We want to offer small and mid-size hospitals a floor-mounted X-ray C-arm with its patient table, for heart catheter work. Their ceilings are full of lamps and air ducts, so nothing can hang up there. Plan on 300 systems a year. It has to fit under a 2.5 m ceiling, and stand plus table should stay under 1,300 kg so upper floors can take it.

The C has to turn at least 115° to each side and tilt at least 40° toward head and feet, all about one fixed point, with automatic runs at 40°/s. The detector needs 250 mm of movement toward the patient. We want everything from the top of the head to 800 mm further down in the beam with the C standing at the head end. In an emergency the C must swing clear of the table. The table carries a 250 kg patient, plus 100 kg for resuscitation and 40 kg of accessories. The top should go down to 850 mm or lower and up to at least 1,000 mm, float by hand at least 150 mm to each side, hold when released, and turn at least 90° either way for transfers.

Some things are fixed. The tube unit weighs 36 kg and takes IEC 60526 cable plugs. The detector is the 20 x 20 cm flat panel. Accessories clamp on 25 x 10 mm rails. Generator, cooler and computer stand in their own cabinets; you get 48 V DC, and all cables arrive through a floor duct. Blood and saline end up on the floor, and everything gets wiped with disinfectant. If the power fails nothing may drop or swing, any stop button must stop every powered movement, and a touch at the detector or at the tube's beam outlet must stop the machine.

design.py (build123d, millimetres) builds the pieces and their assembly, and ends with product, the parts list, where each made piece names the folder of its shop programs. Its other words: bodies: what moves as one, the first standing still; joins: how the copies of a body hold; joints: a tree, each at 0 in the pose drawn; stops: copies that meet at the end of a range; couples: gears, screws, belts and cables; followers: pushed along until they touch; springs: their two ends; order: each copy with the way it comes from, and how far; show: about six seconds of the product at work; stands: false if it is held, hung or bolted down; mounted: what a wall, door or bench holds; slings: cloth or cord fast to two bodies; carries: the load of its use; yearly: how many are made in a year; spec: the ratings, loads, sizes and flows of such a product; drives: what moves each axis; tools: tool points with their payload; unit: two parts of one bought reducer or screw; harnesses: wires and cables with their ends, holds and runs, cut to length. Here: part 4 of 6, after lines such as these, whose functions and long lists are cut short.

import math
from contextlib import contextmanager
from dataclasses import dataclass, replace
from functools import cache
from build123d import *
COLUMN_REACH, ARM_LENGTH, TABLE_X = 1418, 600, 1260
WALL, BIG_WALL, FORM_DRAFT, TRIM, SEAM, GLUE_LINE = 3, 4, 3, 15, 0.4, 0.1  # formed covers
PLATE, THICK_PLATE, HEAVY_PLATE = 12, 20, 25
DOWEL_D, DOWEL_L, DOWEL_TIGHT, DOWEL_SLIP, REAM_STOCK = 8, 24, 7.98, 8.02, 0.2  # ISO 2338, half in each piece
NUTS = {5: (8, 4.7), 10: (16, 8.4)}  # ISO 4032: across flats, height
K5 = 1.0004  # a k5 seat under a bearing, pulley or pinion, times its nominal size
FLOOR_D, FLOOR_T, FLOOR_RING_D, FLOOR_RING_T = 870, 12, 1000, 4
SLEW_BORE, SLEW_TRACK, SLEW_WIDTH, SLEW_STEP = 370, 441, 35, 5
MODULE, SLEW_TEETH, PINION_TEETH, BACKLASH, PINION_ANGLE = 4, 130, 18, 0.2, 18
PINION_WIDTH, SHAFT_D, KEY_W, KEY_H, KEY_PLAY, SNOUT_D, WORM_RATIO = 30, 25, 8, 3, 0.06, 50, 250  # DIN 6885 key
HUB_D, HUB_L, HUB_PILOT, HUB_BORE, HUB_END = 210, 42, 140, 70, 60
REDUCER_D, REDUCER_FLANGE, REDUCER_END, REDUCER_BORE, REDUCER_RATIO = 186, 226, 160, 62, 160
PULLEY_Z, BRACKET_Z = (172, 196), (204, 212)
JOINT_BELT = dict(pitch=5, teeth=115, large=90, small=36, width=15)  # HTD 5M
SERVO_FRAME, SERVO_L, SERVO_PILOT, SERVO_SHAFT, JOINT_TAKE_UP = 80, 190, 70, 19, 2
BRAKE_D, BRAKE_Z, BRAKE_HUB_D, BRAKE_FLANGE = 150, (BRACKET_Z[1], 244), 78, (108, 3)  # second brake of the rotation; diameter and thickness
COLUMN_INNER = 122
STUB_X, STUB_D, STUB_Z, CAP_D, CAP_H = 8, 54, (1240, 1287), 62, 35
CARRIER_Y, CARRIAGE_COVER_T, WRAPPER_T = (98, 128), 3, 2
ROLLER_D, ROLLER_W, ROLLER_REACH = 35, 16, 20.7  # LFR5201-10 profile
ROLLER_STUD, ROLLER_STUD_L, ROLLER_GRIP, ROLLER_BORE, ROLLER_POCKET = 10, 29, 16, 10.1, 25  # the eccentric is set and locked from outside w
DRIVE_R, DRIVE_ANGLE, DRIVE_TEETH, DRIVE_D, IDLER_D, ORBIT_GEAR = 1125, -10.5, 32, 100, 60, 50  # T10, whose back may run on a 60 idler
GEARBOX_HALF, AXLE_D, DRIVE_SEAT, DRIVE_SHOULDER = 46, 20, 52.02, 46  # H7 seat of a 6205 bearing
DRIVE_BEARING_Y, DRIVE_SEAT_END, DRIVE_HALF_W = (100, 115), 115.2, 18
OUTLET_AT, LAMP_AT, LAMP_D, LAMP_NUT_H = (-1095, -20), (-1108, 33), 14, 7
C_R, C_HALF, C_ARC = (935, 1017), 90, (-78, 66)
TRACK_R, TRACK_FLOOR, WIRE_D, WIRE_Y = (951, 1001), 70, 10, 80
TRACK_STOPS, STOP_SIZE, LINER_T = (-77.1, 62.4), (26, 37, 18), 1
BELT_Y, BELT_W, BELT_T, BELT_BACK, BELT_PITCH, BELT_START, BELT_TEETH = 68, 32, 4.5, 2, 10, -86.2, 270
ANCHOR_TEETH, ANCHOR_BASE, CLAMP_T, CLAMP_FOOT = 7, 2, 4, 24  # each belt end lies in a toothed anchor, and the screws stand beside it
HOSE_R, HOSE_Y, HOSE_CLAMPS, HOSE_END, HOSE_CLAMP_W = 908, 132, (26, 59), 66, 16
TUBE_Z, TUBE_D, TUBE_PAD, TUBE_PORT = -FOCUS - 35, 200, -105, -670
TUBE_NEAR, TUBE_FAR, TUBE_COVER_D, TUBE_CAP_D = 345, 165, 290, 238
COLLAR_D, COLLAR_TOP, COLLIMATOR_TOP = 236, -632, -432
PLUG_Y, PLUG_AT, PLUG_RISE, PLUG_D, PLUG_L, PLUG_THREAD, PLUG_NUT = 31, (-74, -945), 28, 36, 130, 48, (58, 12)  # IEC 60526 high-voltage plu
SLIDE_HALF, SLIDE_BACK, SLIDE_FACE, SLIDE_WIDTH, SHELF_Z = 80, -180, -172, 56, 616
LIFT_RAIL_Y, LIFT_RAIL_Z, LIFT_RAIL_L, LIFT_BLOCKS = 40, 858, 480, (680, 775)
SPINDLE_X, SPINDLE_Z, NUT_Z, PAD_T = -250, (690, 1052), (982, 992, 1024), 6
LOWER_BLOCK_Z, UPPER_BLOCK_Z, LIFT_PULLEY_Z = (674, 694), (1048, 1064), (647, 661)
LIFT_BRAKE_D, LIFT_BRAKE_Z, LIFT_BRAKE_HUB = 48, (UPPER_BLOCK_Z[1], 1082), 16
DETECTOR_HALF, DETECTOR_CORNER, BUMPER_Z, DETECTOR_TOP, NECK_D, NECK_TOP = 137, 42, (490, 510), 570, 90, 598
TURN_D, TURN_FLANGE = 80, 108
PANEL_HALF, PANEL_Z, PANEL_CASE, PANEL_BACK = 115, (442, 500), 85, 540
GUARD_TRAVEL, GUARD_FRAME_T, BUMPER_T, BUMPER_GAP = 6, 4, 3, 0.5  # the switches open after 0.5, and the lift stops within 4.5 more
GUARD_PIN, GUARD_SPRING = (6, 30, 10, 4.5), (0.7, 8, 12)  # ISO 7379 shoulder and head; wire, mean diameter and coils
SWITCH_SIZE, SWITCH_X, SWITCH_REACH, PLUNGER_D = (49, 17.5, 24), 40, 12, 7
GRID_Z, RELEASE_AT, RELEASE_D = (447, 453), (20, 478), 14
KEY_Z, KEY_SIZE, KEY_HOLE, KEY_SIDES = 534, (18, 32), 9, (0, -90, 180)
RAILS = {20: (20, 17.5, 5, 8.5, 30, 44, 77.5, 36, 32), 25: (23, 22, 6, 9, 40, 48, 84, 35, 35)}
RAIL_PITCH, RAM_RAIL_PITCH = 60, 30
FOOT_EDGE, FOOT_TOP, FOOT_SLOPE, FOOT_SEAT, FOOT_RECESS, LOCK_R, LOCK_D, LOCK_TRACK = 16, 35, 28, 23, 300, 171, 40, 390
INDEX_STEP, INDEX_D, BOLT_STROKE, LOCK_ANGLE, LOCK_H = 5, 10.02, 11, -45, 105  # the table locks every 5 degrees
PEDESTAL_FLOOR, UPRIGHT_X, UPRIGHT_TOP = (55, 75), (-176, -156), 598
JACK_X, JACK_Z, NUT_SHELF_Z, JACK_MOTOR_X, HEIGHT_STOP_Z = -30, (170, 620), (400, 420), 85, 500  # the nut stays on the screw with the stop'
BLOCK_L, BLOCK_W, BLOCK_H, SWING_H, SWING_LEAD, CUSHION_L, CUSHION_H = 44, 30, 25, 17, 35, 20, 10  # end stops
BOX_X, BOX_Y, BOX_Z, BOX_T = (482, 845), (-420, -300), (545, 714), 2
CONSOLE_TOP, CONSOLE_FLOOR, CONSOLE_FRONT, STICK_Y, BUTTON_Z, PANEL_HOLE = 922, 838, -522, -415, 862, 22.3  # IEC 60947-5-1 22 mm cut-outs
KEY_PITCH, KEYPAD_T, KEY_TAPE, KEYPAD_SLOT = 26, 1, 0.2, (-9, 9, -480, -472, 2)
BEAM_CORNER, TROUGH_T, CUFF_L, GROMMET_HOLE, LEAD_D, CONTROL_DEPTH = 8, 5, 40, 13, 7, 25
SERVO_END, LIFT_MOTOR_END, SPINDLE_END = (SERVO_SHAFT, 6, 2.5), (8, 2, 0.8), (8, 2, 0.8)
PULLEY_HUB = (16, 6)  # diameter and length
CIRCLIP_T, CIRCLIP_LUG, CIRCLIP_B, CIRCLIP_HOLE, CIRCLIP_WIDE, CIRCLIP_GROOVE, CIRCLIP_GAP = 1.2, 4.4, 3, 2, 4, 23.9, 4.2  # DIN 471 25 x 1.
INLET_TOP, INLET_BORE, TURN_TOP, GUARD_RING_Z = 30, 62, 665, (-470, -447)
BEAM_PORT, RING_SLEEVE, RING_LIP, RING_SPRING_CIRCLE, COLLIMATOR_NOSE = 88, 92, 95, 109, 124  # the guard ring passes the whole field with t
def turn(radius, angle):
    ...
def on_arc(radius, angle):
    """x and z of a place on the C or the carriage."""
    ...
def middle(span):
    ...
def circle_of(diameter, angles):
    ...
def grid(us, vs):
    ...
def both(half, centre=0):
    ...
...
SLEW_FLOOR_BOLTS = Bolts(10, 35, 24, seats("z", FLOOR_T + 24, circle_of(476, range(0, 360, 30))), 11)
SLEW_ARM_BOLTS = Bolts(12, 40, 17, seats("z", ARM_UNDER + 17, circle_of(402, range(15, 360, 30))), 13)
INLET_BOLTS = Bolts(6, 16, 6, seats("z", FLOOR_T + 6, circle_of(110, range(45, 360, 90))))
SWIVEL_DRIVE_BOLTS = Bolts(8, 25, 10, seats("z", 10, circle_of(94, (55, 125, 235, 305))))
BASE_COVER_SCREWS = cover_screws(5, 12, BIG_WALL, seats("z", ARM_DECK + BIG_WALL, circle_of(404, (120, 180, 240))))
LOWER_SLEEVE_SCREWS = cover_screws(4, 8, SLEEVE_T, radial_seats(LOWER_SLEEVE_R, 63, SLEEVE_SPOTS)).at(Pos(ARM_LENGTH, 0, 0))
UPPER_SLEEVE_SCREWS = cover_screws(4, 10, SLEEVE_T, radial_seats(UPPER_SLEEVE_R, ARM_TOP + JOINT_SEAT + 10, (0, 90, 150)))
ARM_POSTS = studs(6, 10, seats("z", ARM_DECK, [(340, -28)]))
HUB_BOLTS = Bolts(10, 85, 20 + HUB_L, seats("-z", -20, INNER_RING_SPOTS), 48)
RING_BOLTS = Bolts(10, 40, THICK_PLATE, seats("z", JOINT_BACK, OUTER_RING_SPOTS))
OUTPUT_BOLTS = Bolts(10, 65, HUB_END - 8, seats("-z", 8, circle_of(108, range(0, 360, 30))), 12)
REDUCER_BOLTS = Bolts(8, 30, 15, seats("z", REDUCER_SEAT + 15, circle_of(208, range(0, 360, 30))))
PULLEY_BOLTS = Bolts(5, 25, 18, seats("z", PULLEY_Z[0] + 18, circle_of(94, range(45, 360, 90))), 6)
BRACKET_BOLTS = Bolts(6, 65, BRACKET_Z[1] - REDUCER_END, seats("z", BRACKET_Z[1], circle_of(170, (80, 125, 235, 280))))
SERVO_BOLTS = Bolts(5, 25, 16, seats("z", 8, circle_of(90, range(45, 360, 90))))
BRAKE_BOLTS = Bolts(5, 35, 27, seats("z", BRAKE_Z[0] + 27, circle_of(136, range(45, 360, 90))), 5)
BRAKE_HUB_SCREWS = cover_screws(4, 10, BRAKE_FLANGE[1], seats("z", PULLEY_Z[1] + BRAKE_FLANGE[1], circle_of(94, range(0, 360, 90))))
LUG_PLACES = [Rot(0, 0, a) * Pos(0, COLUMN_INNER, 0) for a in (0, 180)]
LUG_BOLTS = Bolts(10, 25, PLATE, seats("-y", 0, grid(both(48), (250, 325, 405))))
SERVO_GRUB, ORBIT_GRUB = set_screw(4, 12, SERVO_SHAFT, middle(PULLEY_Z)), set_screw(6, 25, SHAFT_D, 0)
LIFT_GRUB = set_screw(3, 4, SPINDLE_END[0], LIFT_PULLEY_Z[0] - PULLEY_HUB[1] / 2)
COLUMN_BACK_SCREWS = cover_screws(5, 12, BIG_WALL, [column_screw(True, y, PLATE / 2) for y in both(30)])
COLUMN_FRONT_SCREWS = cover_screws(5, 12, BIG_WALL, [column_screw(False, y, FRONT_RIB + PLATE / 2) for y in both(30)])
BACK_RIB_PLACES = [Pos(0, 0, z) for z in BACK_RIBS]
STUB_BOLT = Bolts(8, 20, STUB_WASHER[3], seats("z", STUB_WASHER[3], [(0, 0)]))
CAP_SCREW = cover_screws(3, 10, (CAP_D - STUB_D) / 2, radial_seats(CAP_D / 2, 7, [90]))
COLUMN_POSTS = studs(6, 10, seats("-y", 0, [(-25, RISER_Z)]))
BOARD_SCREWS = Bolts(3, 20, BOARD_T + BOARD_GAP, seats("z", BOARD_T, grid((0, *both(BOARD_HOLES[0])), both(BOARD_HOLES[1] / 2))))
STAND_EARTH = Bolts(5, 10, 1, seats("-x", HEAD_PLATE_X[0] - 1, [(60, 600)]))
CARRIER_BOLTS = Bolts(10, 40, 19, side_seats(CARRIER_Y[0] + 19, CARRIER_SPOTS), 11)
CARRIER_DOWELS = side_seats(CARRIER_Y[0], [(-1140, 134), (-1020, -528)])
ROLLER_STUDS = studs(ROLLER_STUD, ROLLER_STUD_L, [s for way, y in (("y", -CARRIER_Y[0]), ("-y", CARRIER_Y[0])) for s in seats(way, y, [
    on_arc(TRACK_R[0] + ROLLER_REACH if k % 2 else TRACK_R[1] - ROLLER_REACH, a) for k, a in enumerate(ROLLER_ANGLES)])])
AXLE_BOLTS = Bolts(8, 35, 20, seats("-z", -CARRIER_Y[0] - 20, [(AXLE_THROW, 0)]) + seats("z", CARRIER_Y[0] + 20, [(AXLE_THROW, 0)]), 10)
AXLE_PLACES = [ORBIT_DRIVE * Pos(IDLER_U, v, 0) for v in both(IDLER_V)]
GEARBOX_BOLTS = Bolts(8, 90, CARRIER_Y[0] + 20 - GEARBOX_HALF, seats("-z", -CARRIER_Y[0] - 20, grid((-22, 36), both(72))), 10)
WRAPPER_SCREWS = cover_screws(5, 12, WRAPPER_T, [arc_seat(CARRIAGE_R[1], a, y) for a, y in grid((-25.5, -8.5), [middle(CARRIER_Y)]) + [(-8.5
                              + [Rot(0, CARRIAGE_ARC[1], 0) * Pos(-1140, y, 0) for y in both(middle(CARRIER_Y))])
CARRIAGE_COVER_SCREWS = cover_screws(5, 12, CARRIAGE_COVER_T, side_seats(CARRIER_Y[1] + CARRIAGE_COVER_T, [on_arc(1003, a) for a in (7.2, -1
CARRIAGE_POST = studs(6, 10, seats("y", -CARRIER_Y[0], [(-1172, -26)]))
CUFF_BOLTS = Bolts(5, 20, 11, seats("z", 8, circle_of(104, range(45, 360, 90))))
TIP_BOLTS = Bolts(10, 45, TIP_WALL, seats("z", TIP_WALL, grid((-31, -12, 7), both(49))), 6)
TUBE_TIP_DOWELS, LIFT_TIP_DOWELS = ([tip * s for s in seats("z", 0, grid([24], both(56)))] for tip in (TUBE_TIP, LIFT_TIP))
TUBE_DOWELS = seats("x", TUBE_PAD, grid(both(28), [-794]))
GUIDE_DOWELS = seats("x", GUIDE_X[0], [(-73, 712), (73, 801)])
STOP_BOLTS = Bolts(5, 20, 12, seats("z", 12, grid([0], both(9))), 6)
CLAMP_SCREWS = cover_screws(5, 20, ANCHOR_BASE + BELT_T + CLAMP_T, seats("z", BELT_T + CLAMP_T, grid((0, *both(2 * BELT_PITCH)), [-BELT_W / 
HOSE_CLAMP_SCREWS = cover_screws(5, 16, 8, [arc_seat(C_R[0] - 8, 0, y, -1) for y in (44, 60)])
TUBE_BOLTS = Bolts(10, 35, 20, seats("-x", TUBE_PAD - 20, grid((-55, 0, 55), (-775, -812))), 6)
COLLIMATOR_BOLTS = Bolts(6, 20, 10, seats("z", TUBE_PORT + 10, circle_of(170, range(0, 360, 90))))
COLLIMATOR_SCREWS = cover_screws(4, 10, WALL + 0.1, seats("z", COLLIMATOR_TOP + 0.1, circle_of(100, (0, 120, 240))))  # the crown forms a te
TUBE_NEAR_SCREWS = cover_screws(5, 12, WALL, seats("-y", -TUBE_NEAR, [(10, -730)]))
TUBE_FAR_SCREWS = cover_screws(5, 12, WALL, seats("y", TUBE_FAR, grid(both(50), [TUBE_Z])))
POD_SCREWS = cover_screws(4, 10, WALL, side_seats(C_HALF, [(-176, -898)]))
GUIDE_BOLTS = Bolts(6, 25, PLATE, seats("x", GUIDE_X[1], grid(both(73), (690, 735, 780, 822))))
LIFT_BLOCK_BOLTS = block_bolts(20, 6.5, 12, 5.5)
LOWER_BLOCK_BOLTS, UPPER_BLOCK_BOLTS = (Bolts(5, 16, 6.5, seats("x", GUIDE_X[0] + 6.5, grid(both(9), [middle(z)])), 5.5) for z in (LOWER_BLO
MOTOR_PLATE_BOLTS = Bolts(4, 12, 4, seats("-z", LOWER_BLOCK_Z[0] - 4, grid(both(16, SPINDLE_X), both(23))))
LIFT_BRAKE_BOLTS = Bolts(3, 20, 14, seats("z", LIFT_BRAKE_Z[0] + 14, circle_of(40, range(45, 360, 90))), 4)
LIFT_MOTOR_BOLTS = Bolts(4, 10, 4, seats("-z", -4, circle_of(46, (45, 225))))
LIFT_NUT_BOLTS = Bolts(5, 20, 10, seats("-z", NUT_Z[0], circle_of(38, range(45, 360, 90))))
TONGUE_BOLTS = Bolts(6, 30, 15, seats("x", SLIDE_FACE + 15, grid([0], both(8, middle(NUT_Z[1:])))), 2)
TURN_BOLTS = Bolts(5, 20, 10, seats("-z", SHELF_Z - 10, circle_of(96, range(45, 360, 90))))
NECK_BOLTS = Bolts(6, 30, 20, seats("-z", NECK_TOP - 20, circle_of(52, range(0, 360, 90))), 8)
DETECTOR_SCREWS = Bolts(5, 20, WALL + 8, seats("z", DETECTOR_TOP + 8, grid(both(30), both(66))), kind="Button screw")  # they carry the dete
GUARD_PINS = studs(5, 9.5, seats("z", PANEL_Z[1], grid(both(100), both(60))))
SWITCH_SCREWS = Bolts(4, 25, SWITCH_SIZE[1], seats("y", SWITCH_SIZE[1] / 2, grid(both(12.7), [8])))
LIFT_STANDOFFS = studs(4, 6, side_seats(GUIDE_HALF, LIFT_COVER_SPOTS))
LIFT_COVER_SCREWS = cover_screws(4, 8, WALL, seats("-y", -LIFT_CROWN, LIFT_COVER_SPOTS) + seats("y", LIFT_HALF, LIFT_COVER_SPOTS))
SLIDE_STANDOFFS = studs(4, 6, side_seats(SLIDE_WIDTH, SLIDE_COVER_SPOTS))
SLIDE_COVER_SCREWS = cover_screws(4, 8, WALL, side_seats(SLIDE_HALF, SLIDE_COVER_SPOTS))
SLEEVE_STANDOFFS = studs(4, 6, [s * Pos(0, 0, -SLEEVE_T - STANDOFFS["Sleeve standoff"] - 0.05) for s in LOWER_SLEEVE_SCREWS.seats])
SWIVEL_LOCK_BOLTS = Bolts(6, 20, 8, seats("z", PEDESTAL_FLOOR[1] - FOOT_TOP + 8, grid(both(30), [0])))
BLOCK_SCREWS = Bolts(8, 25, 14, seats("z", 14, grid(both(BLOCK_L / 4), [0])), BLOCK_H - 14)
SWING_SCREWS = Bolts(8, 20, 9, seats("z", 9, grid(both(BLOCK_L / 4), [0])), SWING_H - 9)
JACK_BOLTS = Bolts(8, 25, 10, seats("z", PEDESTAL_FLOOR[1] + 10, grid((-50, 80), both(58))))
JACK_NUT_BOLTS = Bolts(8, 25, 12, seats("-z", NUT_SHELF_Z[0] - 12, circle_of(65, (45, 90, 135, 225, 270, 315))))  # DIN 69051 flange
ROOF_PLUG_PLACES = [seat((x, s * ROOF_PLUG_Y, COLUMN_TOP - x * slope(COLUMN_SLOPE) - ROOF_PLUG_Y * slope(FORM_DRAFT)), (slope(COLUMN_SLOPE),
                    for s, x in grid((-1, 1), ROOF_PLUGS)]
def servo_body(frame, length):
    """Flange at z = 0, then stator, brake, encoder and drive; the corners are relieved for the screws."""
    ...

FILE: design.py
def make_large_pulley():
    with BuildPart() as p:
        pad(pulley(JOINT_BELT["large"], JOINT_BELT["pitch"], JOINT_LEAVE), "z", *PULLEY_Z)
        pocket(disc(HUB_BORE + 6), "z", *PULLEY_Z)
        clearance_holes(PULLEY_BOLTS)
        tapped_holes(BRAKE_HUB_SCREWS)
    return p.part


def make_brake(diameter, hub, span, bolts):
    with BuildPart() as p:
        spin(box_corners(hub / 2 + 0.05, diameter / 2, *span))
        clearance_holes(bolts)
    return p.part


def make_rotation_brake_hub():
    (flange, thickness), z = BRAKE_FLANGE, PULLEY_Z[1]
    with BuildPart() as p:
        spin([(HUB_BORE / 2 + 1, z), (flange / 2, z), (flange / 2, z + thickness), (BRAKE_HUB_D / 2, z + thickness), (BRAKE_HUB_D / 2, middle(BRAKE_Z)), (HUB_BORE / 2 + 1, middle(BRAKE_Z))])
        clearance_holes(BRAKE_HUB_SCREWS)
    return p.part


def make_rotation_brake():
    """A standing sleeve keeps the cables off its hub."""
    bore, end = REDUCER_BORE / 2, BRAKE_Z[1]
    with BuildPart() as p:
        add(make_brake(BRAKE_D, BRAKE_HUB_D, BRAKE_Z, BRAKE_BOLTS))
        spin([(bore, BRACKET_Z[0] + 1), (HUB_BORE / 2, BRACKET_Z[0] + 1), (HUB_BORE / 2, end - 12), (45, end - 12), (45, end), (bore, end, 10)])
    return p.part


def make_lift_brake_hub():
    with BuildPart() as p:
        pad(disc(LIFT_BRAKE_HUB), "z", SPINDLE_Z[1] + 10, LIFT_BRAKE_Z[1] - 4)
        pocket(keyed(*SPINDLE_END), "z", SPINDLE_Z[1], LIFT_BRAKE_Z[1])
    return p.part


def make_lift_brake():
    with BuildPart() as p:
        add(make_brake(LIFT_BRAKE_D, LIFT_BRAKE_HUB, LIFT_BRAKE_Z, LIFT_BRAKE_BOLTS))
        pad(disc(LIFT_BRAKE_HUB + 2), "z", LIFT_BRAKE_Z[1] - 3, LIFT_BRAKE_Z[1])
    return p.part


def make_keyed_pulley(teeth, pitch, phase, span, bore, grub, outside=None):
    with BuildPart() as p:
        pad(pulley(teeth, pitch, phase, outside), "z", *span)
        if grub is LIFT_GRUB:
            pad(disc(PULLEY_HUB[0]), "z", span[0] - PULLEY_HUB[1], span[0])
        pocket(keyed(*bore), "z", span[0] - PULLEY_HUB[1], span[1])
        pocket(disc(grub.size, 0, grub.seats[0].position.Z), "x", -DRIVE_D, 0)
    return p.part


def make_belt(pitch, teeth, large, small, width):
    centres, leave, _ = belt_layout(pitch, teeth, large, small, width)
    r1, r2, run = large * pitch / math.tau, small * pitch / math.tau, centres * math.sin(math.radians(leave))
    wrap, far = 2 * r2 * math.radians(leave), Vector(centres, 0)

    def point(s, h):
        s %= teeth * pitch
        if s < run:
            return Vector(turn(r1 + h, leave)) + Vector(turn(s, leave - 90))
        if s < run + wrap:
            return far + Vector(turn(r2 + h, leave - math.degrees((s - run) / r2)))
        if s < 2 * run + wrap:
            return far + Vector(turn(r2 + h, -leave)) + Vector(turn(s - run - wrap, -leave - 90))
        return Vector(turn(r1 + h, -leave - math.degrees((s - 2 * run - wrap) / r1)))

    tooth, back = [(-0.3, -0.1), (-0.15, -0.42), (0.15, -0.42), (0.3, -0.1)], 0.24 * pitch
    with BuildPart() as p:
        pad(face_of([tuple(Vector(turn(r1 + back, a)) for a in (leave, 180, -leave)), tuple(far + Vector(turn(r2 + back, a)) for a in (-leave, 0, leave))]), "z", *both(width / 2))
        pocket(outline([tuple(point((k + u) * pitch, h * pitch))[:2] for k in range(teeth) for u, h in tooth]), "z", *both(width / 2))
    return p.part


def make_servo(frame, length, pilot, shaft):
    with BuildPart() as p:
        add(servo_body(frame, length))
        pad(disc(pilot), "z", -2.5, 0)
        spin([(0, -3), (shaft / 2 + 0.05, -3), (shaft / 2 + 0.05, 14.9), (frame / 4 + 0.5, 14.9), (frame / 4 + 0.5, length / 2 + 0.1), (0, length / 2 + 0.1)], Mode.SUBTRACT)
        if frame == SERVO_FRAME:
            clearance_holes(SERVO_BOLTS)
        else:
            tapped_holes(LIFT_MOTOR_BOLTS, through=8)
    return p.part


def make_rotor(frame, length, shaft, reach):
    with BuildPart() as p:
        spin([(0, -6), (shaft[0] / 2, -6), (shaft[0] / 2, 15), (frame / 4, 15), (frame / 4, length / 2), (0, length / 2)])
        pad(keyed(shaft[0] - 0.02, *shaft[1:]), "z", -reach, -6)
    return p.part


def make_orbit_gear_motor():
    with BuildPart() as p:
        pad(rect(-50, 50, *both(85), 10), "z", *both(GEARBOX_HALF))
        add(servo_body(SERVO_FRAME, 175).moved(seat((-10, -85, 0), "-y", "x")))
        pocket(disc(SHAFT_D + 0.1), "z", *both(GEARBOX_HALF))
        tapped_holes(GEARBOX_BOLTS)
    return p.part


def make_orbit_shaft():
    r, collar, (start, end) = SHAFT_D / 2, BELT_Y - DRIVE_HALF_W, DRIVE_BEARING_Y
    half = [(r, GEARBOX_HALF + 1), (r + 4, GEARBOX_HALF + 1), (r + 4, collar), (r - 0.01, collar), (r - 0.01, start), (r * K5, start), (r * K5, end), (r - 1, end + 2), (0, end + 2)]
    with BuildPart() as p:
        spin([(u, -v) for u, v in half[::-1]] + half)
        for y in both(BELT_Y):
            pad(keyed(SHAFT_D, KEY_W, KEY_H), "z", *both(DRIVE_HALF_W, y))
    return p.part


def make_belt_idler():
    flange, edge = IDLER_D / 2 + 1.8, BELT_W / 2 + 0.1
    half = [(IDLER_D / 2, edge), (flange, edge), (flange, 18), (AXLE_D / 2, 18)]
    with BuildPart() as p:
        spin(half + [(r, -z) for r, z in half[::-1]])
    return p.part


def make_track_roller():
    """The tyre turns on two rows of balls; it is drawn in one with its stud."""
    groove = CARRIER_Y[0] - WIRE_Y
    with BuildPart() as p:
        spin([(0, -ROLLER_STUD_L), (ROLLER_STUD / 2, -ROLLER_STUD_L), (ROLLER_STUD / 2, 0), (10, 0), (10, groove - ROLLER_W / 2),
              (ROLLER_D / 2, groove - ROLLER_W / 2), (ROLLER_D / 2, groove + ROLLER_W / 2), (0, groove + ROLLER_W / 2)])
        with Locations((0, 0, groove)):
            Torus(ROLLER_REACH, WIRE_D / 2 + 0.08, mode=Mode.SUBTRACT)
        pocket(hexagon(5), "z", -ROLLER_STUD_L, 5 - ROLLER_STUD_L)
    return p.part


def make_orbit_belt():
    """It lies on the C's back, and near each end rises along a tangent onto its anchor."""
    radius, raised = C_R[1], C_R[1] + ANCHOR_BASE
    edge = math.degrees(math.atan2(ANCHOR_HALF, raised))
    tangent = edge + math.degrees(math.acos(radius / math.hypot(ANCHOR_HALF, raised)))

    def spot(angle, height):
        off = min(abs(angle - clamp) for clamp in BELT_CLAMPS)
        base, lean = (raised, off) if off < edge + 0.01 else (radius, max(tangent - off, 0))
        return Vector(on_arc((base + height) / math.cos(math.radians(lean)), angle))

    land, (low, high) = BELT_T - BELT_BACK + 0.02, BELT_CLAMPS
    tooth = [(0.235, land), (0.325, 0.02), (0.675, 0.02), (0.765, land)]
    under = [spot(BELT_ARC[0], land), *(spot(BELT_ARC[0] + (k + u) * BELT_STEP, h) for k in range(BELT_TEETH) for u, h in tooth), spot(BELT_ARC[1], land)]
    back = [spot(a, BELT_T) for a in (BELT_ARC[1], high - edge, high - tangent, 0, low + tangent, low + edge, BELT_ARC[0])]
    with BuildPart() as p:
        pad(face_of([(v,) * 3 for v in under + back[:2]] + [tuple(back[2:5])] + [(v,) * 3 for v in back[5:]]), "y", *both(BELT_W / 2))
    return p.part


def make_orbit_belt_loop():
    """The stretch of the belt that is lifted off the C, round both idlers and the drive pulley; without teeth."""
    def side(gap):
        idler = [tuple(Vector(IDLER_U, s * IDLER_V) + Vector(turn(IDLER_V - gap, s * a)) for a in (190, 230, 270)) for s in (1, -1)]
        return [idler[0], tuple(Vector(turn(gap, a)) for a in (90, 0, -90)), idler[1][::-1]]
    with BuildPart() as p:
        pad(face_of(side(DRIVE_D / 2 + 0.02) + [c[::-1] for c in side(DRIVE_D / 2 + BELT_BACK)[::-1]]), "z", *both(BELT_W / 2))
        pocket(disc(2 * (C_R[1] + BELT_T) + 0.1, -DRIVE_R), "z", *both(BELT_W / 2))
    return p.part


def make_lamp():
    with BuildPart() as p:
        spin([(0, -25), (LAMP_D / 2, -25), (LAMP_D / 2, 0), (10, 0), (10, 4, 3), (0, 5)])
    return p.part


def make_lamp_nut():
    with BuildPart() as p:
        pad(hexagon(21), "z", 0, LAMP_NUT_H)
        pocket(disc(LAMP_D), "z", 0, LAMP_NUT_H)
    return p.part


def make_x_ray_tube():
    with BuildPart() as p:
        pad(disc(TUBE_D, 0, TUBE_Z), "y", WALL - TUBE_NEAR, TUBE_FAR - WALL)
        pad(rect(TUBE_PAD, 0, -835, -755), "y", *both(75))
        pad(disc(190), "z", TUBE_Z, TUBE_PORT)
        add([Solid.make_cylinder(PLUG_NUT[0] / 2, PLUG_L + 6, Plane(place).offset(-PLUG_L - 6)) for place in PLUG_PLACES])
        extrude(TUBE_UNIONS * rect(*both(40), *both(12), 4), 20, dir=-Plane(TUBE_UNIONS).z_dir)  # anode terminals and water unions
        hole_tools(box_corners(0, PLUG_D / 2 + 0.2, -PLUG_L, 0), PLUG_PLACES)
        hole_tools(box_corners(0, PLUG_THREAD / 2, -12, 0), PLUG_PLACES)
        dowel_holes(TUBE_DOWELS, DOWEL_SLIP)
        tapped_holes(TUBE_BOLTS, COLLIMATOR_BOLTS, TUBE_NEAR_SCREWS, TUBE_FAR_SCREWS)
    return p.part


def make_high_voltage_plug():
    """Moulded on its cable; the split ring nut is drawn in one with it."""
    with BuildPart() as p:
        pad(disc(PLUG_D), "z", 1 - PLUG_L, 0)
        pad(disc(PLUG_THREAD), "z", -10, 0)
        pad(disc(PLUG_NUT[0]), "z", 0, PLUG_NUT[1])
    return p.part


def make_collimator():
    with BuildPart() as p:
        pad(disc(190), "z", TUBE_PORT, TUBE_PORT + 10)
        pad(rect(*both(65), *both(65), 20), "z", TUBE_PORT, -550)
        pad(disc(COLLIMATOR_NOSE), "z", -550, GUARD_RING_Z[1] - GUARD_TRAVEL)
        pocket(disc(RING_SLEEVE + 0.1), "z", GUARD_RING_Z[0] - GUARD_TRAVEL - 1, GUARD_RING_Z[1])
        pocket(disc(RING_LIP + 0.1), "z", GUARD_RING_Z[0] - GUARD_TRAVEL - 1, GUARD_RING_Z[0] + 3)
        hole_tools(box_corners(0, GUARD_SPRING[1] / 2 + 1, 0, GUARD_SPRING_L), RING_SPRING_PLACES)
        clearance_holes(COLLIMATOR_BOLTS)
    return p.part


def make_collimator_guard_ring():
    (low, high), top = GUARD_RING_Z, COLLIMATOR_TOP - WALL
    port, sleeve, lip = BEAM_PORT / 2, RING_SLEEVE / 2, RING_LIP / 2
    with BuildPart() as p:
        spin([(port, low), (lip, low), (lip, low + 3), (sleeve, low + 3), (sleeve, high), (60, high), (60, top), (port, top)])
        tapped_holes(COLLIMATOR_SCREWS, through=top - high)
    return p.part


def rail_section(size, play=0.0):
    width, height, *_ = RAILS[size]
    half = [(width / 2, 0), (width / 2, 0.3 * height), (0.37 * width, 0.45 * height), (0.37 * width, 0.6 * height), (width / 2, 0.75 * height), (width / 2, height)]
    return outline(half + [(-y, z) for y, z in half[::-1]], -play)


def make_rail(size, length, pitch=RAIL_PITCH):
    with BuildPart() as p:
        pad(rail_section(size), "x", *both(length / 2))
        clearance_holes(rail_bolts(size, length, pitch))
    return p.part


def make_block(size, bolts, length=None):
    *_, top, width, usual, _, _ = RAILS[size]
    with BuildPart() as p:
        pad(rect(*both(width / 2), 5, top, 1), "x", *both((length or usual) / 2))
        pocket(rail_section(size, 0.04), "x", *both(usual))
        tapped_holes(bolts, through=bolts.length - bolts.grip + 1)
    return p.part

def make_lift_screw():
    (low, high), lower, upper = SPINDLE_Z, 6 * K5, 5 * K5
    with BuildPart() as p:
        spin([(0, LIFT_PULLEY_Z[1]), (6, LIFT_PULLEY_Z[1]), (6, LOWER_BLOCK_Z[0] + 2), (lower, LOWER_BLOCK_Z[0] + 2), (lower, low), (8, low), (8, high), (upper, high), (upper, high + 10),
              (0, high + 10)])
        pad(keyed(SPINDLE_END[0] - 0.02, *SPINDLE_END[1:]), "z", LIFT_PULLEY_Z[0] - PULLEY_HUB[1], LIFT_PULLEY_Z[1])
        pad(keyed(SPINDLE_END[0] + 0.02, *SPINDLE_END[1:]), "z", high + 10, LIFT_BRAKE_Z[1] - 4)
    return p.part


def make_lift_nut():
    with BuildPart() as p:
        spin([(8, NUT_Z[0]), (24, NUT_Z[0]), (24, NUT_Z[1]), (14, NUT_Z[1]), (14, NUT_Z[2]), (8, NUT_Z[2])])
        clearance_holes(LIFT_NUT_BOLTS)
    return p.part


def make_turn_actuator():
    with BuildPart() as p:
        spin([(35.05, SHELF_Z - 10), (TURN_FLANGE / 2, SHELF_Z - 10), (TURN_FLANGE / 2, SHELF_Z), (TURN_D / 2 - 0.02, SHELF_Z), (TURN_D / 2 - 0.02, TURN_TOP), (16.05, TURN_TOP),
              (16.05, SHELF_Z + 0.1), (35.05, SHELF_Z + 0.1)])
        clearance_holes(TURN_BOLTS)
    return p.part


def make_turn_output():
    with BuildPart() as p:
        spin([(14, NECK_TOP), (35, NECK_TOP), (35, SHELF_Z), (16, SHELF_Z), (16, TURN_TOP), (14, TURN_TOP)])
        tapped_holes(NECK_BOLTS)
    return p.part


def make_flat_detector():
    with BuildPart() as p:
        pad(rect(*both(PANEL_HALF), *both(PANEL_HALF), 24), "z", *PANEL_Z)
        pad(rect(*both(PANEL_CASE), *both(PANEL_CASE), 20), "z", PANEL_Z[1], PANEL_BACK)
        for x, y, _ in (place.position for place in DETECTOR_SCREWS.seats):
            pad(disc(14, x, y), "z", PANEL_BACK, DETECTOR_TOP - WALL)
        pocket(rect(-120, 92, *both(88.99)), "z", *GRID_Z)
        pocket(disc(5.98, *RELEASE_AT), "x", -PANEL_HALF, 8 - PANEL_HALF)
        tapped_holes(DETECTOR_SCREWS, GUARD_PINS, SWITCH_SCREWS.at(*SWITCH_PLACES))
    return p.part


def make_grid_release():
    with BuildPart() as p:
        pad(disc(RELEASE_D, *RELEASE_AT), "x", -DETECTOR_HALF, -PANEL_HALF)
        fillet(p.edges().sort_by(Axis.X)[0], 1.5)
        pad(disc(6, *RELEASE_AT), "x", -PANEL_HALF, 7 - PANEL_HALF)
    return p.part


def make_guard_pin():
    shoulder, length, head, height = GUARD_PIN
    with BuildPart() as p:
        pad(disc(GUARD_PINS.size), "z", -GUARD_PINS.length, 0)
        pad(disc(shoulder - 0.02), "z", 0, length)
        pad(disc(head), "z", length, length + height)
        pocket(hexagon(3), "z", length + 2, length + height)
    return p.part


GUARD_SPRING_L = GUARD_PIN[1] - GUARD_FRAME_T
GUARD_SPRING_PLACES = [place * Pos(0, 0, GUARD_FRAME_T) for place in GUARD_PINS.seats]
RING_SPRING_PLACES = seats("z", GUARD_RING_Z[1] - GUARD_SPRING_L, circle_of(RING_SPRING_CIRCLE, range(45, 360, 90)))


def make_guard_spring():
    wire, mean, coils = GUARD_SPRING
    path = Edge.make_helix((GUARD_SPRING_L - wire) / coils, GUARD_SPRING_L - wire, mean / 2, (0, 0, wire / 2))
    with BuildPart() as p:
        sweep(Plane(path @ 0, z_dir=path % 0) * disc(wire), path, is_frenet=True)
    return p.part


def make_guard_switch():
    length, width, height = SWITCH_SIZE
    with BuildPart() as p:
        pad(rect(*both(length / 2), *both(width / 2), 1), "z", 0, height)
        pocket(disc(PLUNGER_D + 0.1), "z", 0, 4)
        pocket(disc(PLUNGER_D + 2.1), "z", 4, GUARD_TRAVEL + 6.2)
        clearance_holes(SWITCH_SCREWS)
    return p.part


def make_guard_plunger():
    with BuildPart() as p:
        spin([(0, -SWITCH_REACH), (PLUNGER_D / 2, -SWITCH_REACH, 1.5), (PLUNGER_D / 2, 4), (PLUNGER_D / 2 + 1, 4), (PLUNGER_D / 2 + 1, 6), (0, 6)])
    return p.part


def make_lift_key():
    width, height = KEY_SIZE
    with BuildPart() as p:
        pad(rect(*both(width / 2), *both(height / 2), 6), "z", KEY_TAPE, KEYPAD_T)
        for y in both(height / 4):
            pad(disc(12, 0, y), "z", KEYPAD_T, 2 * KEYPAD_T)
    return p.part


def make_scatter_grid():
    with BuildPart() as p:
        pad(rect(10 - DETECTOR_HALF, 92, *both(89)), "z", *GRID_Z)
    return p.part


def make_swivel_lock():
    """Its spigot sits in a bore of the pedestal's floor, which takes the side load."""
    flange = PEDESTAL_FLOOR[1] - FOOT_TOP
    with BuildPart() as p:
        pad(disc(LOCK_D - 0.02), "z", 1, LOCK_H)
        pad(rect(*both(38), *both(LOCK_D / 2 + 1), 12), "z", flange, flange + SWIVEL_LOCK_BOLTS.grip)
        spin([(0, 0), (INDEX_D / 2, 0), (INDEX_D / 2, flange), (9, flange), (9, flange + 20 + BOLT_STROKE), (0, flange + 20 + BOLT_STROKE)], Mode.SUBTRACT)
        clearance_holes(SWIVEL_LOCK_BOLTS)
    return p.part


def make_swivel_bolt():
    r, tip, head = INDEX_D / 2 - 0.02, 1 - BOLT_STROKE, PEDESTAL_FLOOR[1] - FOOT_TOP
    with BuildPart() as p:
        spin([(0, tip), (r - 1, tip), (r, tip + 1), (r, head), (8.9, head), (8.9, head + 20), (0, head + 20)])
    return p.part


def make_jack_gear_motor():
    floor = PEDESTAL_FLOOR[1]
    with BuildPart() as p:
        pad(rect(-85, 135, *both(48), 20), "z", floor, JACK_Z[0])
        for place in JACK_BOLTS.seats[::2]:
            pad(rect(*both(14, place.position.X), *both(66), 4), "z", floor, floor + 10)
        add(servo_body(SERVO_FRAME, 175).moved(Pos(JACK_MOTOR_X, 0, JACK_Z[0])))
        pocket(disc(50.1, JACK_X), "z", floor + 19.9, JACK_Z[0])
        clearance_holes(JACK_BOLTS)
    return p.part


def make_jack_screw():
    with BuildPart() as p:
        pad(disc(50), "z", PEDESTAL_FLOOR[1] + 20, JACK_Z[0] + 2)
        pad(disc(32), "z", JACK_Z[0] + 2, JACK_Z[1])
    return p.part


def make_jack_nut():
    z = NUT_SHELF_Z[0]
    with BuildPart() as p:
        spin([(16, z - 12), (40, z - 12), (40, z), (25, z), (25, z + 40), (16, z + 40)])
        clearance_holes(JACK_NUT_BOLTS)
    return p.part


def make_control(head):
    """A panel device: its threaded barrel lies below z = 0."""
    with BuildPart() as p:
        spin([(0, -CONTROL_DEPTH), (11, -CONTROL_DEPTH), (11, 0), *head, (0, head[-1][1])])
    return p.part


def make_panel_nut():
    with BuildPart() as p:
        pad(hexagon(27), "z", -WALL - 5, -WALL)
        pocket(disc(22), "z", -WALL - 5, -WALL)
    return p.part


def make_touch_screen():
    with BuildPart() as p:
        pad(rect(*both(95), -444, -356, 4), "z", CONSOLE_TOP, CONSOLE_TOP + 4)
        pad(disc(20, 0, STICK_Y), "z", CONSOLE_TOP - CONTROL_DEPTH, CONSOLE_TOP)
    return p.part


def make_keypad(width):
    columns = int(width // 30)
    with BuildPart() as p:
        pad(rect(*both(columns * KEY_PITCH / 2 + 2), *both(KEY_PITCH + 1), 4), "z", 0, KEYPAD_T)
        with BuildSketch(Plane.XY.offset(KEYPAD_T)):
            with GridLocations(KEY_PITCH, KEY_PITCH, columns, 2):
                RectangleRounded(22, 20, 4)
        extrude(amount=0.6, taper=35)
    return p.part


def make_grommet():
    with BuildPart() as p:
        spin([(LEAD_D / 2, -6), (GROMMET_HOLE / 2 - 0.5, -6), (GROMMET_HOLE / 2 + 0.8, -BOX_T), (GROMMET_HOLE / 2, -BOX_T), (GROMMET_HOLE / 2, 0), (9, 0), (7, 8), (LEAD_D / 2, 8)])
    return p.part


# ======== Where each copy goes, in the order of assembly
FRAMES = {"floor": WORLD, "arm": ARM, "swivel pinion": ARM, "column": COLUMN, "pivot input": COLUMN, "pivot rotor": COLUMN, "rotation input": COLUMN, "rotation rotor": COLUMN,
          "carriage": CARRIAGE, "orbit pulley": CARRIAGE, "C": ARC, "lift screw": ARC, "lift rotor": ARC, "slide": ARC, "detector": ARC, "detector guard": ARC,
          "guard plunger 1": ARC, "guard plunger 2": ARC, "collimator guard": ARC,
          "pedestal": TABLE, "lock bolt": TABLE, "table screw": TABLE, "ram": TABLE, "cross frame": TABLE, "top": TABLE}
PLACES, SCREWS, JOINS, STEPS = {}, {}, [], [[]]
BODIES = {body: [] for body in FRAMES}


def copies(piece, body, *places):
    names = []
    for place in places or [WORLD]:
        PLACES.setdefault(piece, []).append(FRAMES[body] * place)
        names.append(f"{piece}-{len(PLACES[piece])}")
    BODIES[body] += names
    return names


def point(frame, *at):
    return [round(v, 3) for v in (frame * Pos(*at or (0, 0, 0))).position]


def heading(frame, way):
    return [round(v, 6) for v in (frame * Pos(along(way) if isinstance(way, str) else Vector(way))).position - frame.position]


def put(names, frame, way, travel=300):
    STEPS[-1].append({"put": names, "from": heading(frame, way), "travel": travel} if STEPS[-1] else {"put": names})
    return names


def lead_in(names, frame, *moves):
    STEPS[-1].append({"put": names, "path": [heading(frame, move) for move in moves]})
    return names


def mount(piece, body, way, *places, travel=300, via=None):
    """Copies that each come from their own way, after a move through an opening; those that come alike share a step."""
    names, ways = copies(piece, body, *places), {}
    for name, place in zip(names, places or [WORLD]):
        ways.setdefault(tuple(heading(FRAMES[body] * place, way)), []).append(name)
    for direction, alike in ways.items():
        if via:
            lead_in(alike, WORLD, Vector(direction) * travel, via)
        else:
            put(alike, WORLD, direction, travel)
    return names


def fasten(bolts, body, *places, travel=None, via=None):
    """All but the cover screws and tapping screws go in with medium thread locker."""
    name = f"{bolts.kind} M{bolts.size}x{bolts.length}"
    SCREWS[name] = bolts
    return mount(name, body, "z", *(bolts.at(*places) if places else bolts).seats, travel=travel or bolts.length + bolts.sink + 1, via=via)


def join(how, firsts, seconds):
    """Joins copies in pairs, or all of them to one."""
    JOINS.extend([a, b, how] for a, b in zip(firsts, seconds * len(firsts)))
    return firsts


def thread_in(names):
    STEPS[-1].extend({"put": [name], "in_place": "threaded"} for name in names)
    return names


def dowels(body, places, holder):
    join("press", mount("Dowel", body, "z", *(place * Pos(0, 0, -DOWEL_L / 2) for place in places), travel=DOWEL_L), holder)


@contextmanager
def built_aside(name, frame, *moves, **more):
    """A sub-assembly, and its moves from its place outward."""
    STEPS.append([])
    yield
    steps = STEPS.pop()
    way = {"path": [heading(frame, move) for move in moves]} if moves else {}
    STEPS[-1] += [{"group": name, "steps": steps}, {"put": ["@" + name], **way, **more}]


def ball_bearing(number, fixed, turning, way, *places):
    rings = [put(copies(f"Bearing {number} outer ring", fixed, place) + copies(f"Bearing {number} inner ring", turning, place), FRAMES[fixed] * place, way, 40) for place in places]
    return [list(side) for side in zip(*rings)]


def geared_joint(name, case, link, hub, lift, *way_in, braked=False):
    """Bearing, reducer, hub, belt stage and servo of the pivot or the rotation."""
    frame, drive, rotor = COLUMN * case, f"{name} input", f"{name} rotor"
    inside = dict(travel=lift, via=heading(frame, *way_in) if way_in else None)
    put(copies("Main bearing outer ring", "column", case) + copies("Main bearing inner ring", link, hub), frame, "-z")
    fasten(RING_BOLTS, "column", case, **inside)
    lead_in(copies("Reducer case", "column", case) + copies("Reducer output", link, hub) + copies("Reducer input", drive, case), frame, (0, 0, lift), *way_in)
    fasten(REDUCER_BOLTS, "column", case, **inside)
    mount("Joint hub", link, "-z", hub)
    fasten(OUTPUT_BOLTS, link, hub)
    mount("Joint pulley", drive, "z", case, **inside)
    fasten(PULLEY_BOLTS, drive, case, **inside)
    if braked:
        mount("Rotation brake hub", drive, "z", case, **inside)
        fasten(BRAKE_HUB_SCREWS, drive, case, **inside)
    thread_in(copies("Joint belt", "column", case * Pos(0, 0, middle(PULLEY_Z))))  # laid over the pulley before the bracket closes the way
    mount("Bracket spacer", "column", "z", *BRACKET_BOLTS.at(case).seats, **inside)
    with built_aside(f"{name} motor", frame, (0, 0, lift), *way_in):
        mount("Motor bracket", "column", "z", case)
        put(copies("Joint servo", "column", case * JOINT_MOTOR) + copies("Joint servo rotor", rotor, case * JOINT_MOTOR), frame, "z")
        fasten(SERVO_BOLTS, "column", case * JOINT_MOTOR)
        mount("Servo nut", "column", "-z", *(s * Pos(0, 0, -SERVO_BOLTS.grip - NUTS[5][1]) for s in SERVO_BOLTS.at(case * JOINT_MOTOR).seats), travel=60)
        mount("Servo pulley", rotor, "-z", case * Pos(JOINT_CENTRES, 0, 0))
        fasten(SERVO_GRUB, rotor, case * Pos(JOINT_CENTRES, 0, 0), travel=30)
    fasten(BRACKET_BOLTS, "column", case, **inside)
    if braked:  # beyond the belt: the unbalanced C puts at most 770 Nm / 160 = 4.8 Nm on it
        mount("Rotation brake", "column", "z", case, **inside)
        fasten(BRAKE_BOLTS, "column", case, **inside)


def control_board(body, place, earth, **way):
    mount("Board spacer", body, "z", *BOARD_SCREWS.at(place).seats, **way)
    mount("Control board", body, "z", place, **way)
    fasten(BOARD_SCREWS, body, place, **way)
    fasten(earth, body, **way)


def build_base_and_column():
    plate = mount("Floor plate", "floor", "z", ARM)
    join("glue", mount("Floor ring", "floor", "z", ARM), plate)  # bedded in sealant
    put(copies("Slewing gear ring", "floor", ARM) + copies("Slewing inner ring", "arm"), WORLD, "z")
    fasten(SLEW_FLOOR_BOLTS, "floor", ARM)
    mount("Floor connector", "floor", "z", ARM)
    fasten(INLET_BOLTS, "floor", ARM)
    with built_aside("stand", WORLD, (0, 0, 300)):
        with built_aside("column foot", WORLD):  # MAG fillet welds
            foot = mount("Column foot", "column", "z")
            join("weld", mount("Column lug", "column", "z", *LUG_PLACES), foot)
        with built_aside("column frame", WORLD, (0, 0, 300)):
            front = mount("Column front", "column", "x")
            sides = mount("Column side", "column", "-x", Pos(0, COLUMN_INNER, 0), Pos(0, -COLUMN_INNER - PLATE, 0))
            for plate in front + mount("Column head", "column", "x") + mount("Back rib", "column", "-x", *BACK_RIB_PLACES) + mount("Column tie", "column", "z"):
                join("weld", sides, [plate])
            join("weld", mount("Front rib", "column", "x"), front)
        fasten(LUG_BOLTS, "column", *LUG_PLACES, via=(-400, 0, 0))  # class 10.9: friction holds 5 kNm, and the C puts 2 on it
        control_board("column", STAND_BOARD, STAND_EARTH, travel=180, via=(0, 0, 800))
        mount("Long tie post", "column", "z", *COLUMN_POSTS.at(Pos(0, COLUMN_INNER, 0)).seats, travel=12, via=(-400, 0, 0))
        mount("Tie post", "column", "z", Pos(0, -COLUMN_INNER, 0) * COLUMN_POSTS.seats[0] * Rot(180, 0, 0), travel=12, via=(-400, 0, 0))
        geared_joint("pivot", PIVOT_CASE, "arm", PIVOT_HUB, 150, (500, 0, 0))
        geared_joint("rotation", ROTATION_CASE, "carriage", ROTATION_HUB, 420, braked=True)
        with built_aside("upper sleeve", WORLD, (0, 0, -300)):
            sleeve = mount("Upper sleeve", "column", "z")
            join("weld", mount("Column pan", "column", "z"), sleeve)
        fasten(UPPER_SLEEVE_SCREWS, "column")
        mount("Swivel arm", "arm", "-z")
        fasten(HUB_BOLTS, "arm", PIVOT_HUB)
        pinion = Pos(*PINION_AT, FLOOR_T + SLEW_STEP) * Rot(0, 0, PINION_ANGLE)
        shaft = put(copies("Swivel gear motor", "arm", SWIVEL_DRIVE) + copies("Swivel shaft", "swivel pinion", pinion), WORLD, "z")[1:]
        fasten(SWIVEL_DRIVE_BOLTS, "arm", SWIVEL_DRIVE)
        mount("Swivel pinion", "swivel pinion", "-z", pinion)  # keyed, between the shaft's shoulder and the circlip
        join("snap", mount("Circlip", "swivel pinion", "-z", pinion * Pos(0, 0, -CIRCLIP_T)), shaft)
        mount("Tie post", "arm", "z", *ARM_POSTS.seats)
        mount("Sleeve standoff", "arm", "z", *SLEEVE_STANDOFFS.seats)
        mount("Lower sleeve", "arm", "-z", Pos(ARM_LENGTH, 0, 0))
        fasten(LOWER_SLEEVE_SCREWS, "arm")
    fasten(SLEW_ARM_BOLTS, "arm")


def halves(bolts):
    half = len(bolts.seats) // 2
    return replace(bolts, seats=bolts.seats[:half]), replace(bolts, seats=bolts.seats[half:])


def track_rollers(places):
    mount("Track roller", "carriage", "z", *places)
    mount("Roller nut", "carriage", "-z", *(place * Pos(0, 0, -ROLLER_GRIP - NUTS[ROLLER_STUD][1]) for place in places), travel=40)


def build_carriage():
    bolts, axle_bolts, rollers = map(halves, (CARRIER_BOLTS, AXLE_BOLTS, ROLLER_STUDS))
    belt_planes, outer_rings = [(Pos(0, 0, y), way) for y, way in zip(both(BELT_Y), ("-z", "z"))], []
    casting = mount("Carriage body", "carriage", "x", travel=6, via=heading(CARRIAGE, (0, -300, 0)))
    fasten(replace(HUB_BOLTS, sink=5), "carriage", ROTATION_HUB, travel=400)
    dowels("carriage", CARRIER_DOWELS, casting)
    with built_aside("near carrier", CARRIAGE, (0, -300, 0)):
        plates = mount("Near carrier", "carriage", "y")
        track_rollers(rollers[0].seats)
        mount("Long tie post", "carriage", "z", *CARRIAGE_POST.seats)
        mount("Gearbox spacer", "carriage", "-z", *GEARBOX_BOLTS.at(ORBIT_DRIVE).seats)
        with built_aside("orbit drive", CARRIAGE, (0, 300, 0)):
            shaft = put(copies("Orbit gear motor", "carriage", ORBIT_DRIVE) + copies("Orbit shaft", "orbit pulley", ORBIT_DRIVE), CARRIAGE, "y")[1:]
            for plane, way in belt_planes:
                mount("Orbit pulley", "orbit pulley", way, ORBIT_DRIVE * plane)
                fasten(ORBIT_GRUB, "orbit pulley", ORBIT_DRIVE * plane, travel=50)
                side = ORBIT_DRIVE * seat((0, 0, 0), way)
                mount("Shaft spacer", "orbit pulley", "z", side)
                outer, inner = ball_bearing(6205, "carriage", "orbit pulley", "z", side * Pos(0, 0, DRIVE_BEARING_Y[0]))
                join("press", inner, shaft)
                outer_rings += outer
        fasten(GEARBOX_BOLTS, "carriage", ORBIT_DRIVE)  # drawn tight last, when the gearbox has found its place on the shaft
        for k, place in enumerate(AXLE_PLACES):
            with built_aside(f"idlers {k + 1}", CARRIAGE * ORBIT_DRIVE, (-15, 0, 0), (0, 0, 300)):
                axle = mount("Idler axle", "carriage", "z", place)
                for plane, way in belt_planes:
                    join("press", mount("Belt idler", "carriage", way, place * plane), axle)  # only its inner rings are fast; the rim turns
                    mount("Idler spacer", "carriage", "z", place * plane * seat(along(way) * 18, way))
        fasten(axle_bolts[0], "carriage", *AXLE_PLACES)
    fasten(bolts[0], "carriage")
    with built_aside("far carrier", CARRIAGE, (0, 300, 0)):
        plates += mount("Far carrier", "carriage", "y")
        track_rollers(rollers[1].seats)
    join("glue", outer_rings, plates)  # retaining compound
    fasten(bolts[1], "carriage")
    fasten(axle_bolts[1], "carriage", *AXLE_PLACES)


def build_c():
    orbit = {"at": point(ARC), "axis": heading(ARC, "y")}
    with built_aside("C", CARRIAGE, (0, 0, 600), turn={**orbit, "angle": 70}):
        beam = mount("C beam", "C", "z")
        for wire, y in grid(("Inner running wire", "Outer running wire"), both(WIRE_Y)):  # bonded in their grooves
            STEPS[-1].append({"put": join("glue", copies(wire, "C", Pos(0, y, 0)), beam), "turn": {**orbit, "angle": 150}, "from": heading(ARC, (0, y / WIRE_Y, 0)), "travel": 50})
        for way, y in (("-y", -TRACK_FLOOR - LINER_T), ("y", TRACK_FLOOR)):
            STEPS[-1].append({"put": join("glue", copies("Track liner", "C", Pos(0, y, 0)), beam), "turn": {**orbit, "angle": 150}, "from": heading(ARC, way), "travel": 50})
    stops = mount("Track stop", "C", "z", *STOP_PLACES, travel=60)
    fasten(STOP_BOLTS, "C", *STOP_PLACES)
    join("glue", mount("Track buffer", "C", "z", *BUFFER_PLACES, travel=60), stops)
    dowels("C", TUBE_TIP_DOWELS + LIFT_TIP_DOWELS, beam)
    cradle = put(copies("Tube cradle", "C"), ARC * TUBE_TIP, "z")
    frame = put(copies("Lift frame", "C"), ARC * LIFT_TIP, "z")
    fasten(TIP_BOLTS, "C", TUBE_TIP, LIFT_TIP)
    dowels("C", TUBE_DOWELS, cradle)
    dowels("C", GUIDE_DOWELS, frame)
    mount("Belt anchor", "C", "z", *CLAMP_PLACES, travel=40)
    thread_in(copies("Orbit belt", "C", *(Pos(0, y, 0) for y in both(BELT_Y))) + copies("Orbit belt loop", "carriage", *(ORBIT_DRIVE * Pos(0, 0, y) for y in both(BELT_Y))))
    mount("Belt clamp", "C", "z", *CLAMP_PLACES, travel=40)
    fasten(CLAMP_SCREWS, "C", *CLAMP_PLACES)
    mount("Hose clamp", "C", "x", *(Rot(0, a, 0) for a in HOSE_CLAMPS), travel=60)
    fasten(HOSE_CLAMP_SCREWS, "C", *(Rot(0, a, 0) for a in HOSE_CLAMPS))
    with built_aside("near carriage cover", CARRIAGE, (0, -200, 0)):
        mount("Near carriage cover", "carriage", "-y")
        mount("Ready lamp", "carriage", "z", LAMP)
        mount("Lamp nut", "carriage", "-z", LAMP * Pos(0, 0, -CARRIAGE_COVER_T - LAMP_NUT_H))
    mount("Far carriage cover", "carriage", "y")
    mount("Upper wrapper", "carriage", "z")
    mount("Lower wrapper", "carriage", "-z")
    fasten(WRAPPER_SCREWS, "carriage")
    fasten(CARRIAGE_COVER_SCREWS, "carriage")
    mount("Carriage cuff", "carriage", "z", OUTLET)
    fasten(CUFF_BOLTS, "carriage", OUTLET)
    with built_aside("tube", ARC, (300, 0, 0)):
        mount("X ray tube", "C", "x")
        mount("High voltage plug", "C", "z", *PLUG_PLACES, travel=PLUG_L + 10)
    fasten(TUBE_BOLTS, "C")
    put(copies("Collimator", "C") + copies("Collimator spring", "C", *RING_SPRING_PLACES) + copies("Collimator guard ring", "collimator guard"), ARC, "z")
    fasten(COLLIMATOR_BOLTS, "C")


def build_detector_lift():
    spindle = lambda z: SPINDLE * Pos(0, 0, z)
    with built_aside("detector lift", ARC, (400, 0, 0)):
        mount("Detector slide", "slide", "x")
        for place in LIFT_RAILS:
            mount("Lift rail", "slide", "z", place)
        fasten(rail_bolts(20, LIFT_RAIL_L), "slide", *LIFT_RAILS)
        with built_aside("lift drive", ARC, (0, 0, 600)):
            mount("Guide plate", "C", "x")
            mount("Lift block", "C", "-z", *LIFT_CARS)
            fasten(LIFT_BLOCK_BOLTS, "C", *LIFT_CARS)
            with built_aside("lift spindle", ARC, (-200, 0, 0)):
                screw = put(copies("Lift ball screw", "lift screw", SPINDLE) + copies("Lift ball nut", "slide", SPINDLE), ARC, "z")[:1]
                mount("Nut bracket", "slide", "z")
                fasten(LIFT_NUT_BOLTS, "slide", SPINDLE)
                for piece, number, way, levels, pad_z in (("Lower bearing block", 6001, -1, (SPINDLE_Z[0] - 8, SPINDLE_Z[0] - 16), LOWER_BLOCK_Z[1]),
                                                          ("Upper bearing block", 6000, 1, SPINDLE_Z[1:], UPPER_BLOCK_Z[0] - PAD_T)):
                    with built_aside(piece.lower(), ARC, (0, 0, 100 * way)):
                        block = mount(piece, "C", "z")
                        outer, inner = ball_bearing(number, "C", "lift screw", (0, 0, way), *map(spindle, levels))
                        join("press", outer, block)
                        join("glue", mount("Lift buffer", "C", (0, 0, -way), *(Pos(SPINDLE_X, y, pad_z) for y in both(19))), block)
                    join("press", inner, screw)
                mount("Spindle lock nut", "lift screw", "-z", spindle(LOWER_BLOCK_Z[0]))
                mount("Lift brake hub", "lift screw", "z", SPINDLE)
                mount("Lift brake", "C", "z", SPINDLE)  # beyond the belt: the detector's weight puts 0.16 Nm on it
                fasten(LIFT_BRAKE_BOLTS, "C", SPINDLE)
                mount("Lift motor plate", "C", "-z")
                fasten(MOTOR_PLATE_BOLTS, "C")
                put(copies("Lift servo", "C", LIFT_MOTOR) + copies("Lift servo rotor", "lift rotor", LIFT_MOTOR), ARC, "z", 450)
                fasten(LIFT_MOTOR_BOLTS, "C", LIFT_MOTOR)
                for piece, body, place in (("Spindle pulley", "lift screw", SPINDLE), ("Lift servo pulley", "lift rotor", SPINDLE * Pos(LIFT_CENTRES, 0, 0))):
                    mount(piece, body, "-z", place)
                    fasten(LIFT_GRUB, body, place, travel=10)
                thread_in(copies("Lift belt", "C", spindle(middle(LIFT_PULLEY_Z))))
            fasten(LOWER_BLOCK_BOLTS, "C")
            fasten(UPPER_BLOCK_BOLTS, "C")
        fasten(TONGUE_BOLTS, "slide")
        put(copies("Turn actuator", "slide") + copies("Turn output", "detector"), ARC, "-z")
        fasten(TURN_BOLTS, "slide")
    fasten(GUIDE_BOLTS, "C")
    mount("Detector neck", "detector", "-z")
    fasten(NECK_BOLTS, "detector")
    mount("Near lift standoff", "C", "z", *LIFT_STANDOFFS.seats[:2])
    mount("Far lift standoff", "C", "z", *LIFT_STANDOFFS.seats[2:])
    mount("Slide standoff", "slide", "z", *SLIDE_STANDOFFS.seats)
    for piece, cap, body in (("Far lift shell", "Hose box", "C"), ("Far slide shell", "Loop elbow", "slide")):
        with built_aside(piece.lower(), ARC, (0, 300, 0)):
            shell = mount(piece, body, "y")
            join("glue", mount(cap, body, "y"), shell)  # solvent-bonded

def close_stand():
    with built_aside("detector", ARC, (0, 0, -200)):
        panel = mount("Flat detector", "detector", "z")
        frame = mount("Guard frame", "detector guard", "z")
        join("glue", mount("Detector guard", "detector guard", "-z"), frame)  # solvent-bonded
        join("glue", mount("Detector bumper", "detector guard", "z"), frame)
        join("press", mount("Grid release", "detector", "-x"), panel)
        mount("Guard spring", "detector", "z", *GUARD_SPRING_PLACES)
        mount("Guard pin", "detector", "z", *GUARD_PINS.seats)
        for k, place in enumerate(SWITCH_PLACES, 1):
            put(copies("Guard switch", "detector", place) + copies("Guard switch plunger", f"guard plunger {k}", place), ARC, "z")
        fasten(SWITCH_SCREWS, "detector", *SWITCH_PLACES, travel=60)
        with built_aside("detector shell", ARC, (0, 0, 200)):
            shell = mount("Detector shell", "detector", "z")
            join("glue", mount("Lift key", "detector", "z", *KEY_PLACES), shell)
        mount("Detector spacer", "detector", "z", *DETECTOR_SCREWS.seats)
    fasten(DETECTOR_SCREWS, "detector", via=heading(ARC, (300, 0, 0)))
    join("press", mount("Scatter grid", "detector", "-x", travel=240), panel)  # it slides in and the detector's own latch holds it
    for piece, body, way, screws in (
            ("Near lift shell", "C", "-y", [LIFT_COVER_SCREWS]), ("Near slide shell", "slide", "-y", [SLIDE_COVER_SCREWS]),
            ("Near tube shell", "C", "-y", [TUBE_NEAR_SCREWS]), ("Far tube shell", "C", "y", [TUBE_FAR_SCREWS, POD_SCREWS]),
            ("Collimator cover", "collimator guard", "z", [COLLIMATOR_SCREWS])):
        mount(piece, body, way, travel=400)
        for pattern in screws:
            fasten(pattern, body)
    for way, y, shell in (("-y", -SLIDE_HALF - LINER_T, "Near slide shell-1"), ("y", SLIDE_HALF, "Far slide shell-1")):
        join("glue", mount("Slide hatch", "slide", way, Pos(0, y, 0)), [shell])
    with built_aside("base cover", ARM, (0, 0, 10), (-30, 0, 0), (0, 0, 300), (-600, 0, 0)):
        cover = mount("Base cover", "arm", "z")
        join("glue", mount("Base skirt", "arm", "-z"), cover)
    fasten(BASE_COVER_SCREWS, "arm")
    mount("Stub", "column", "z", Pos(STUB_X, 0, STUB_Z[0]))
    mount("Stub washer", "column", "z", Pos(STUB_X, 0, STUB_Z[0]))
    fasten(STUB_BOLT, "column", Pos(STUB_X, 0, STUB_Z[0]))
    mount("Stub cap", "column", "z", Pos(STUB_X, 0, STUB_Z[1]))
    fasten(CAP_SCREW, "column", Pos(STUB_X, 0, STUB_Z[1]))
    for piece, way, plugs in (("Near column shell", "-y", ROOF_PLUG_PLACES[:3]), ("Far column shell", "y", ROOF_PLUG_PLACES[3:])):
        shell = mount(piece, "column", way)
        join("snap", mount("Roof plug", "column", "z", *plugs), shell)
    fasten(COLUMN_BACK_SCREWS, "column", *BACK_RIB_PLACES)
    fasten(COLUMN_FRONT_SCREWS, "column")


def stop_blocks(body, *places, pads=(), swing=False):
    """End stops; a striker has a bonded pad at each angle."""
    piece, height, screws = ("Swing stop", SWING_H, SWING_SCREWS) if swing else ("Stop block", BLOCK_H, BLOCK_SCREWS)
    for place in places:
        block = mount(piece, body, "z", place)
        fasten(screws, body, place, travel=200)
        for angle in pads:
            join("glue", mount("Stop pad", body, "z", place * Pos(0, 0, height) * Rot(0, 0, angle)), block)
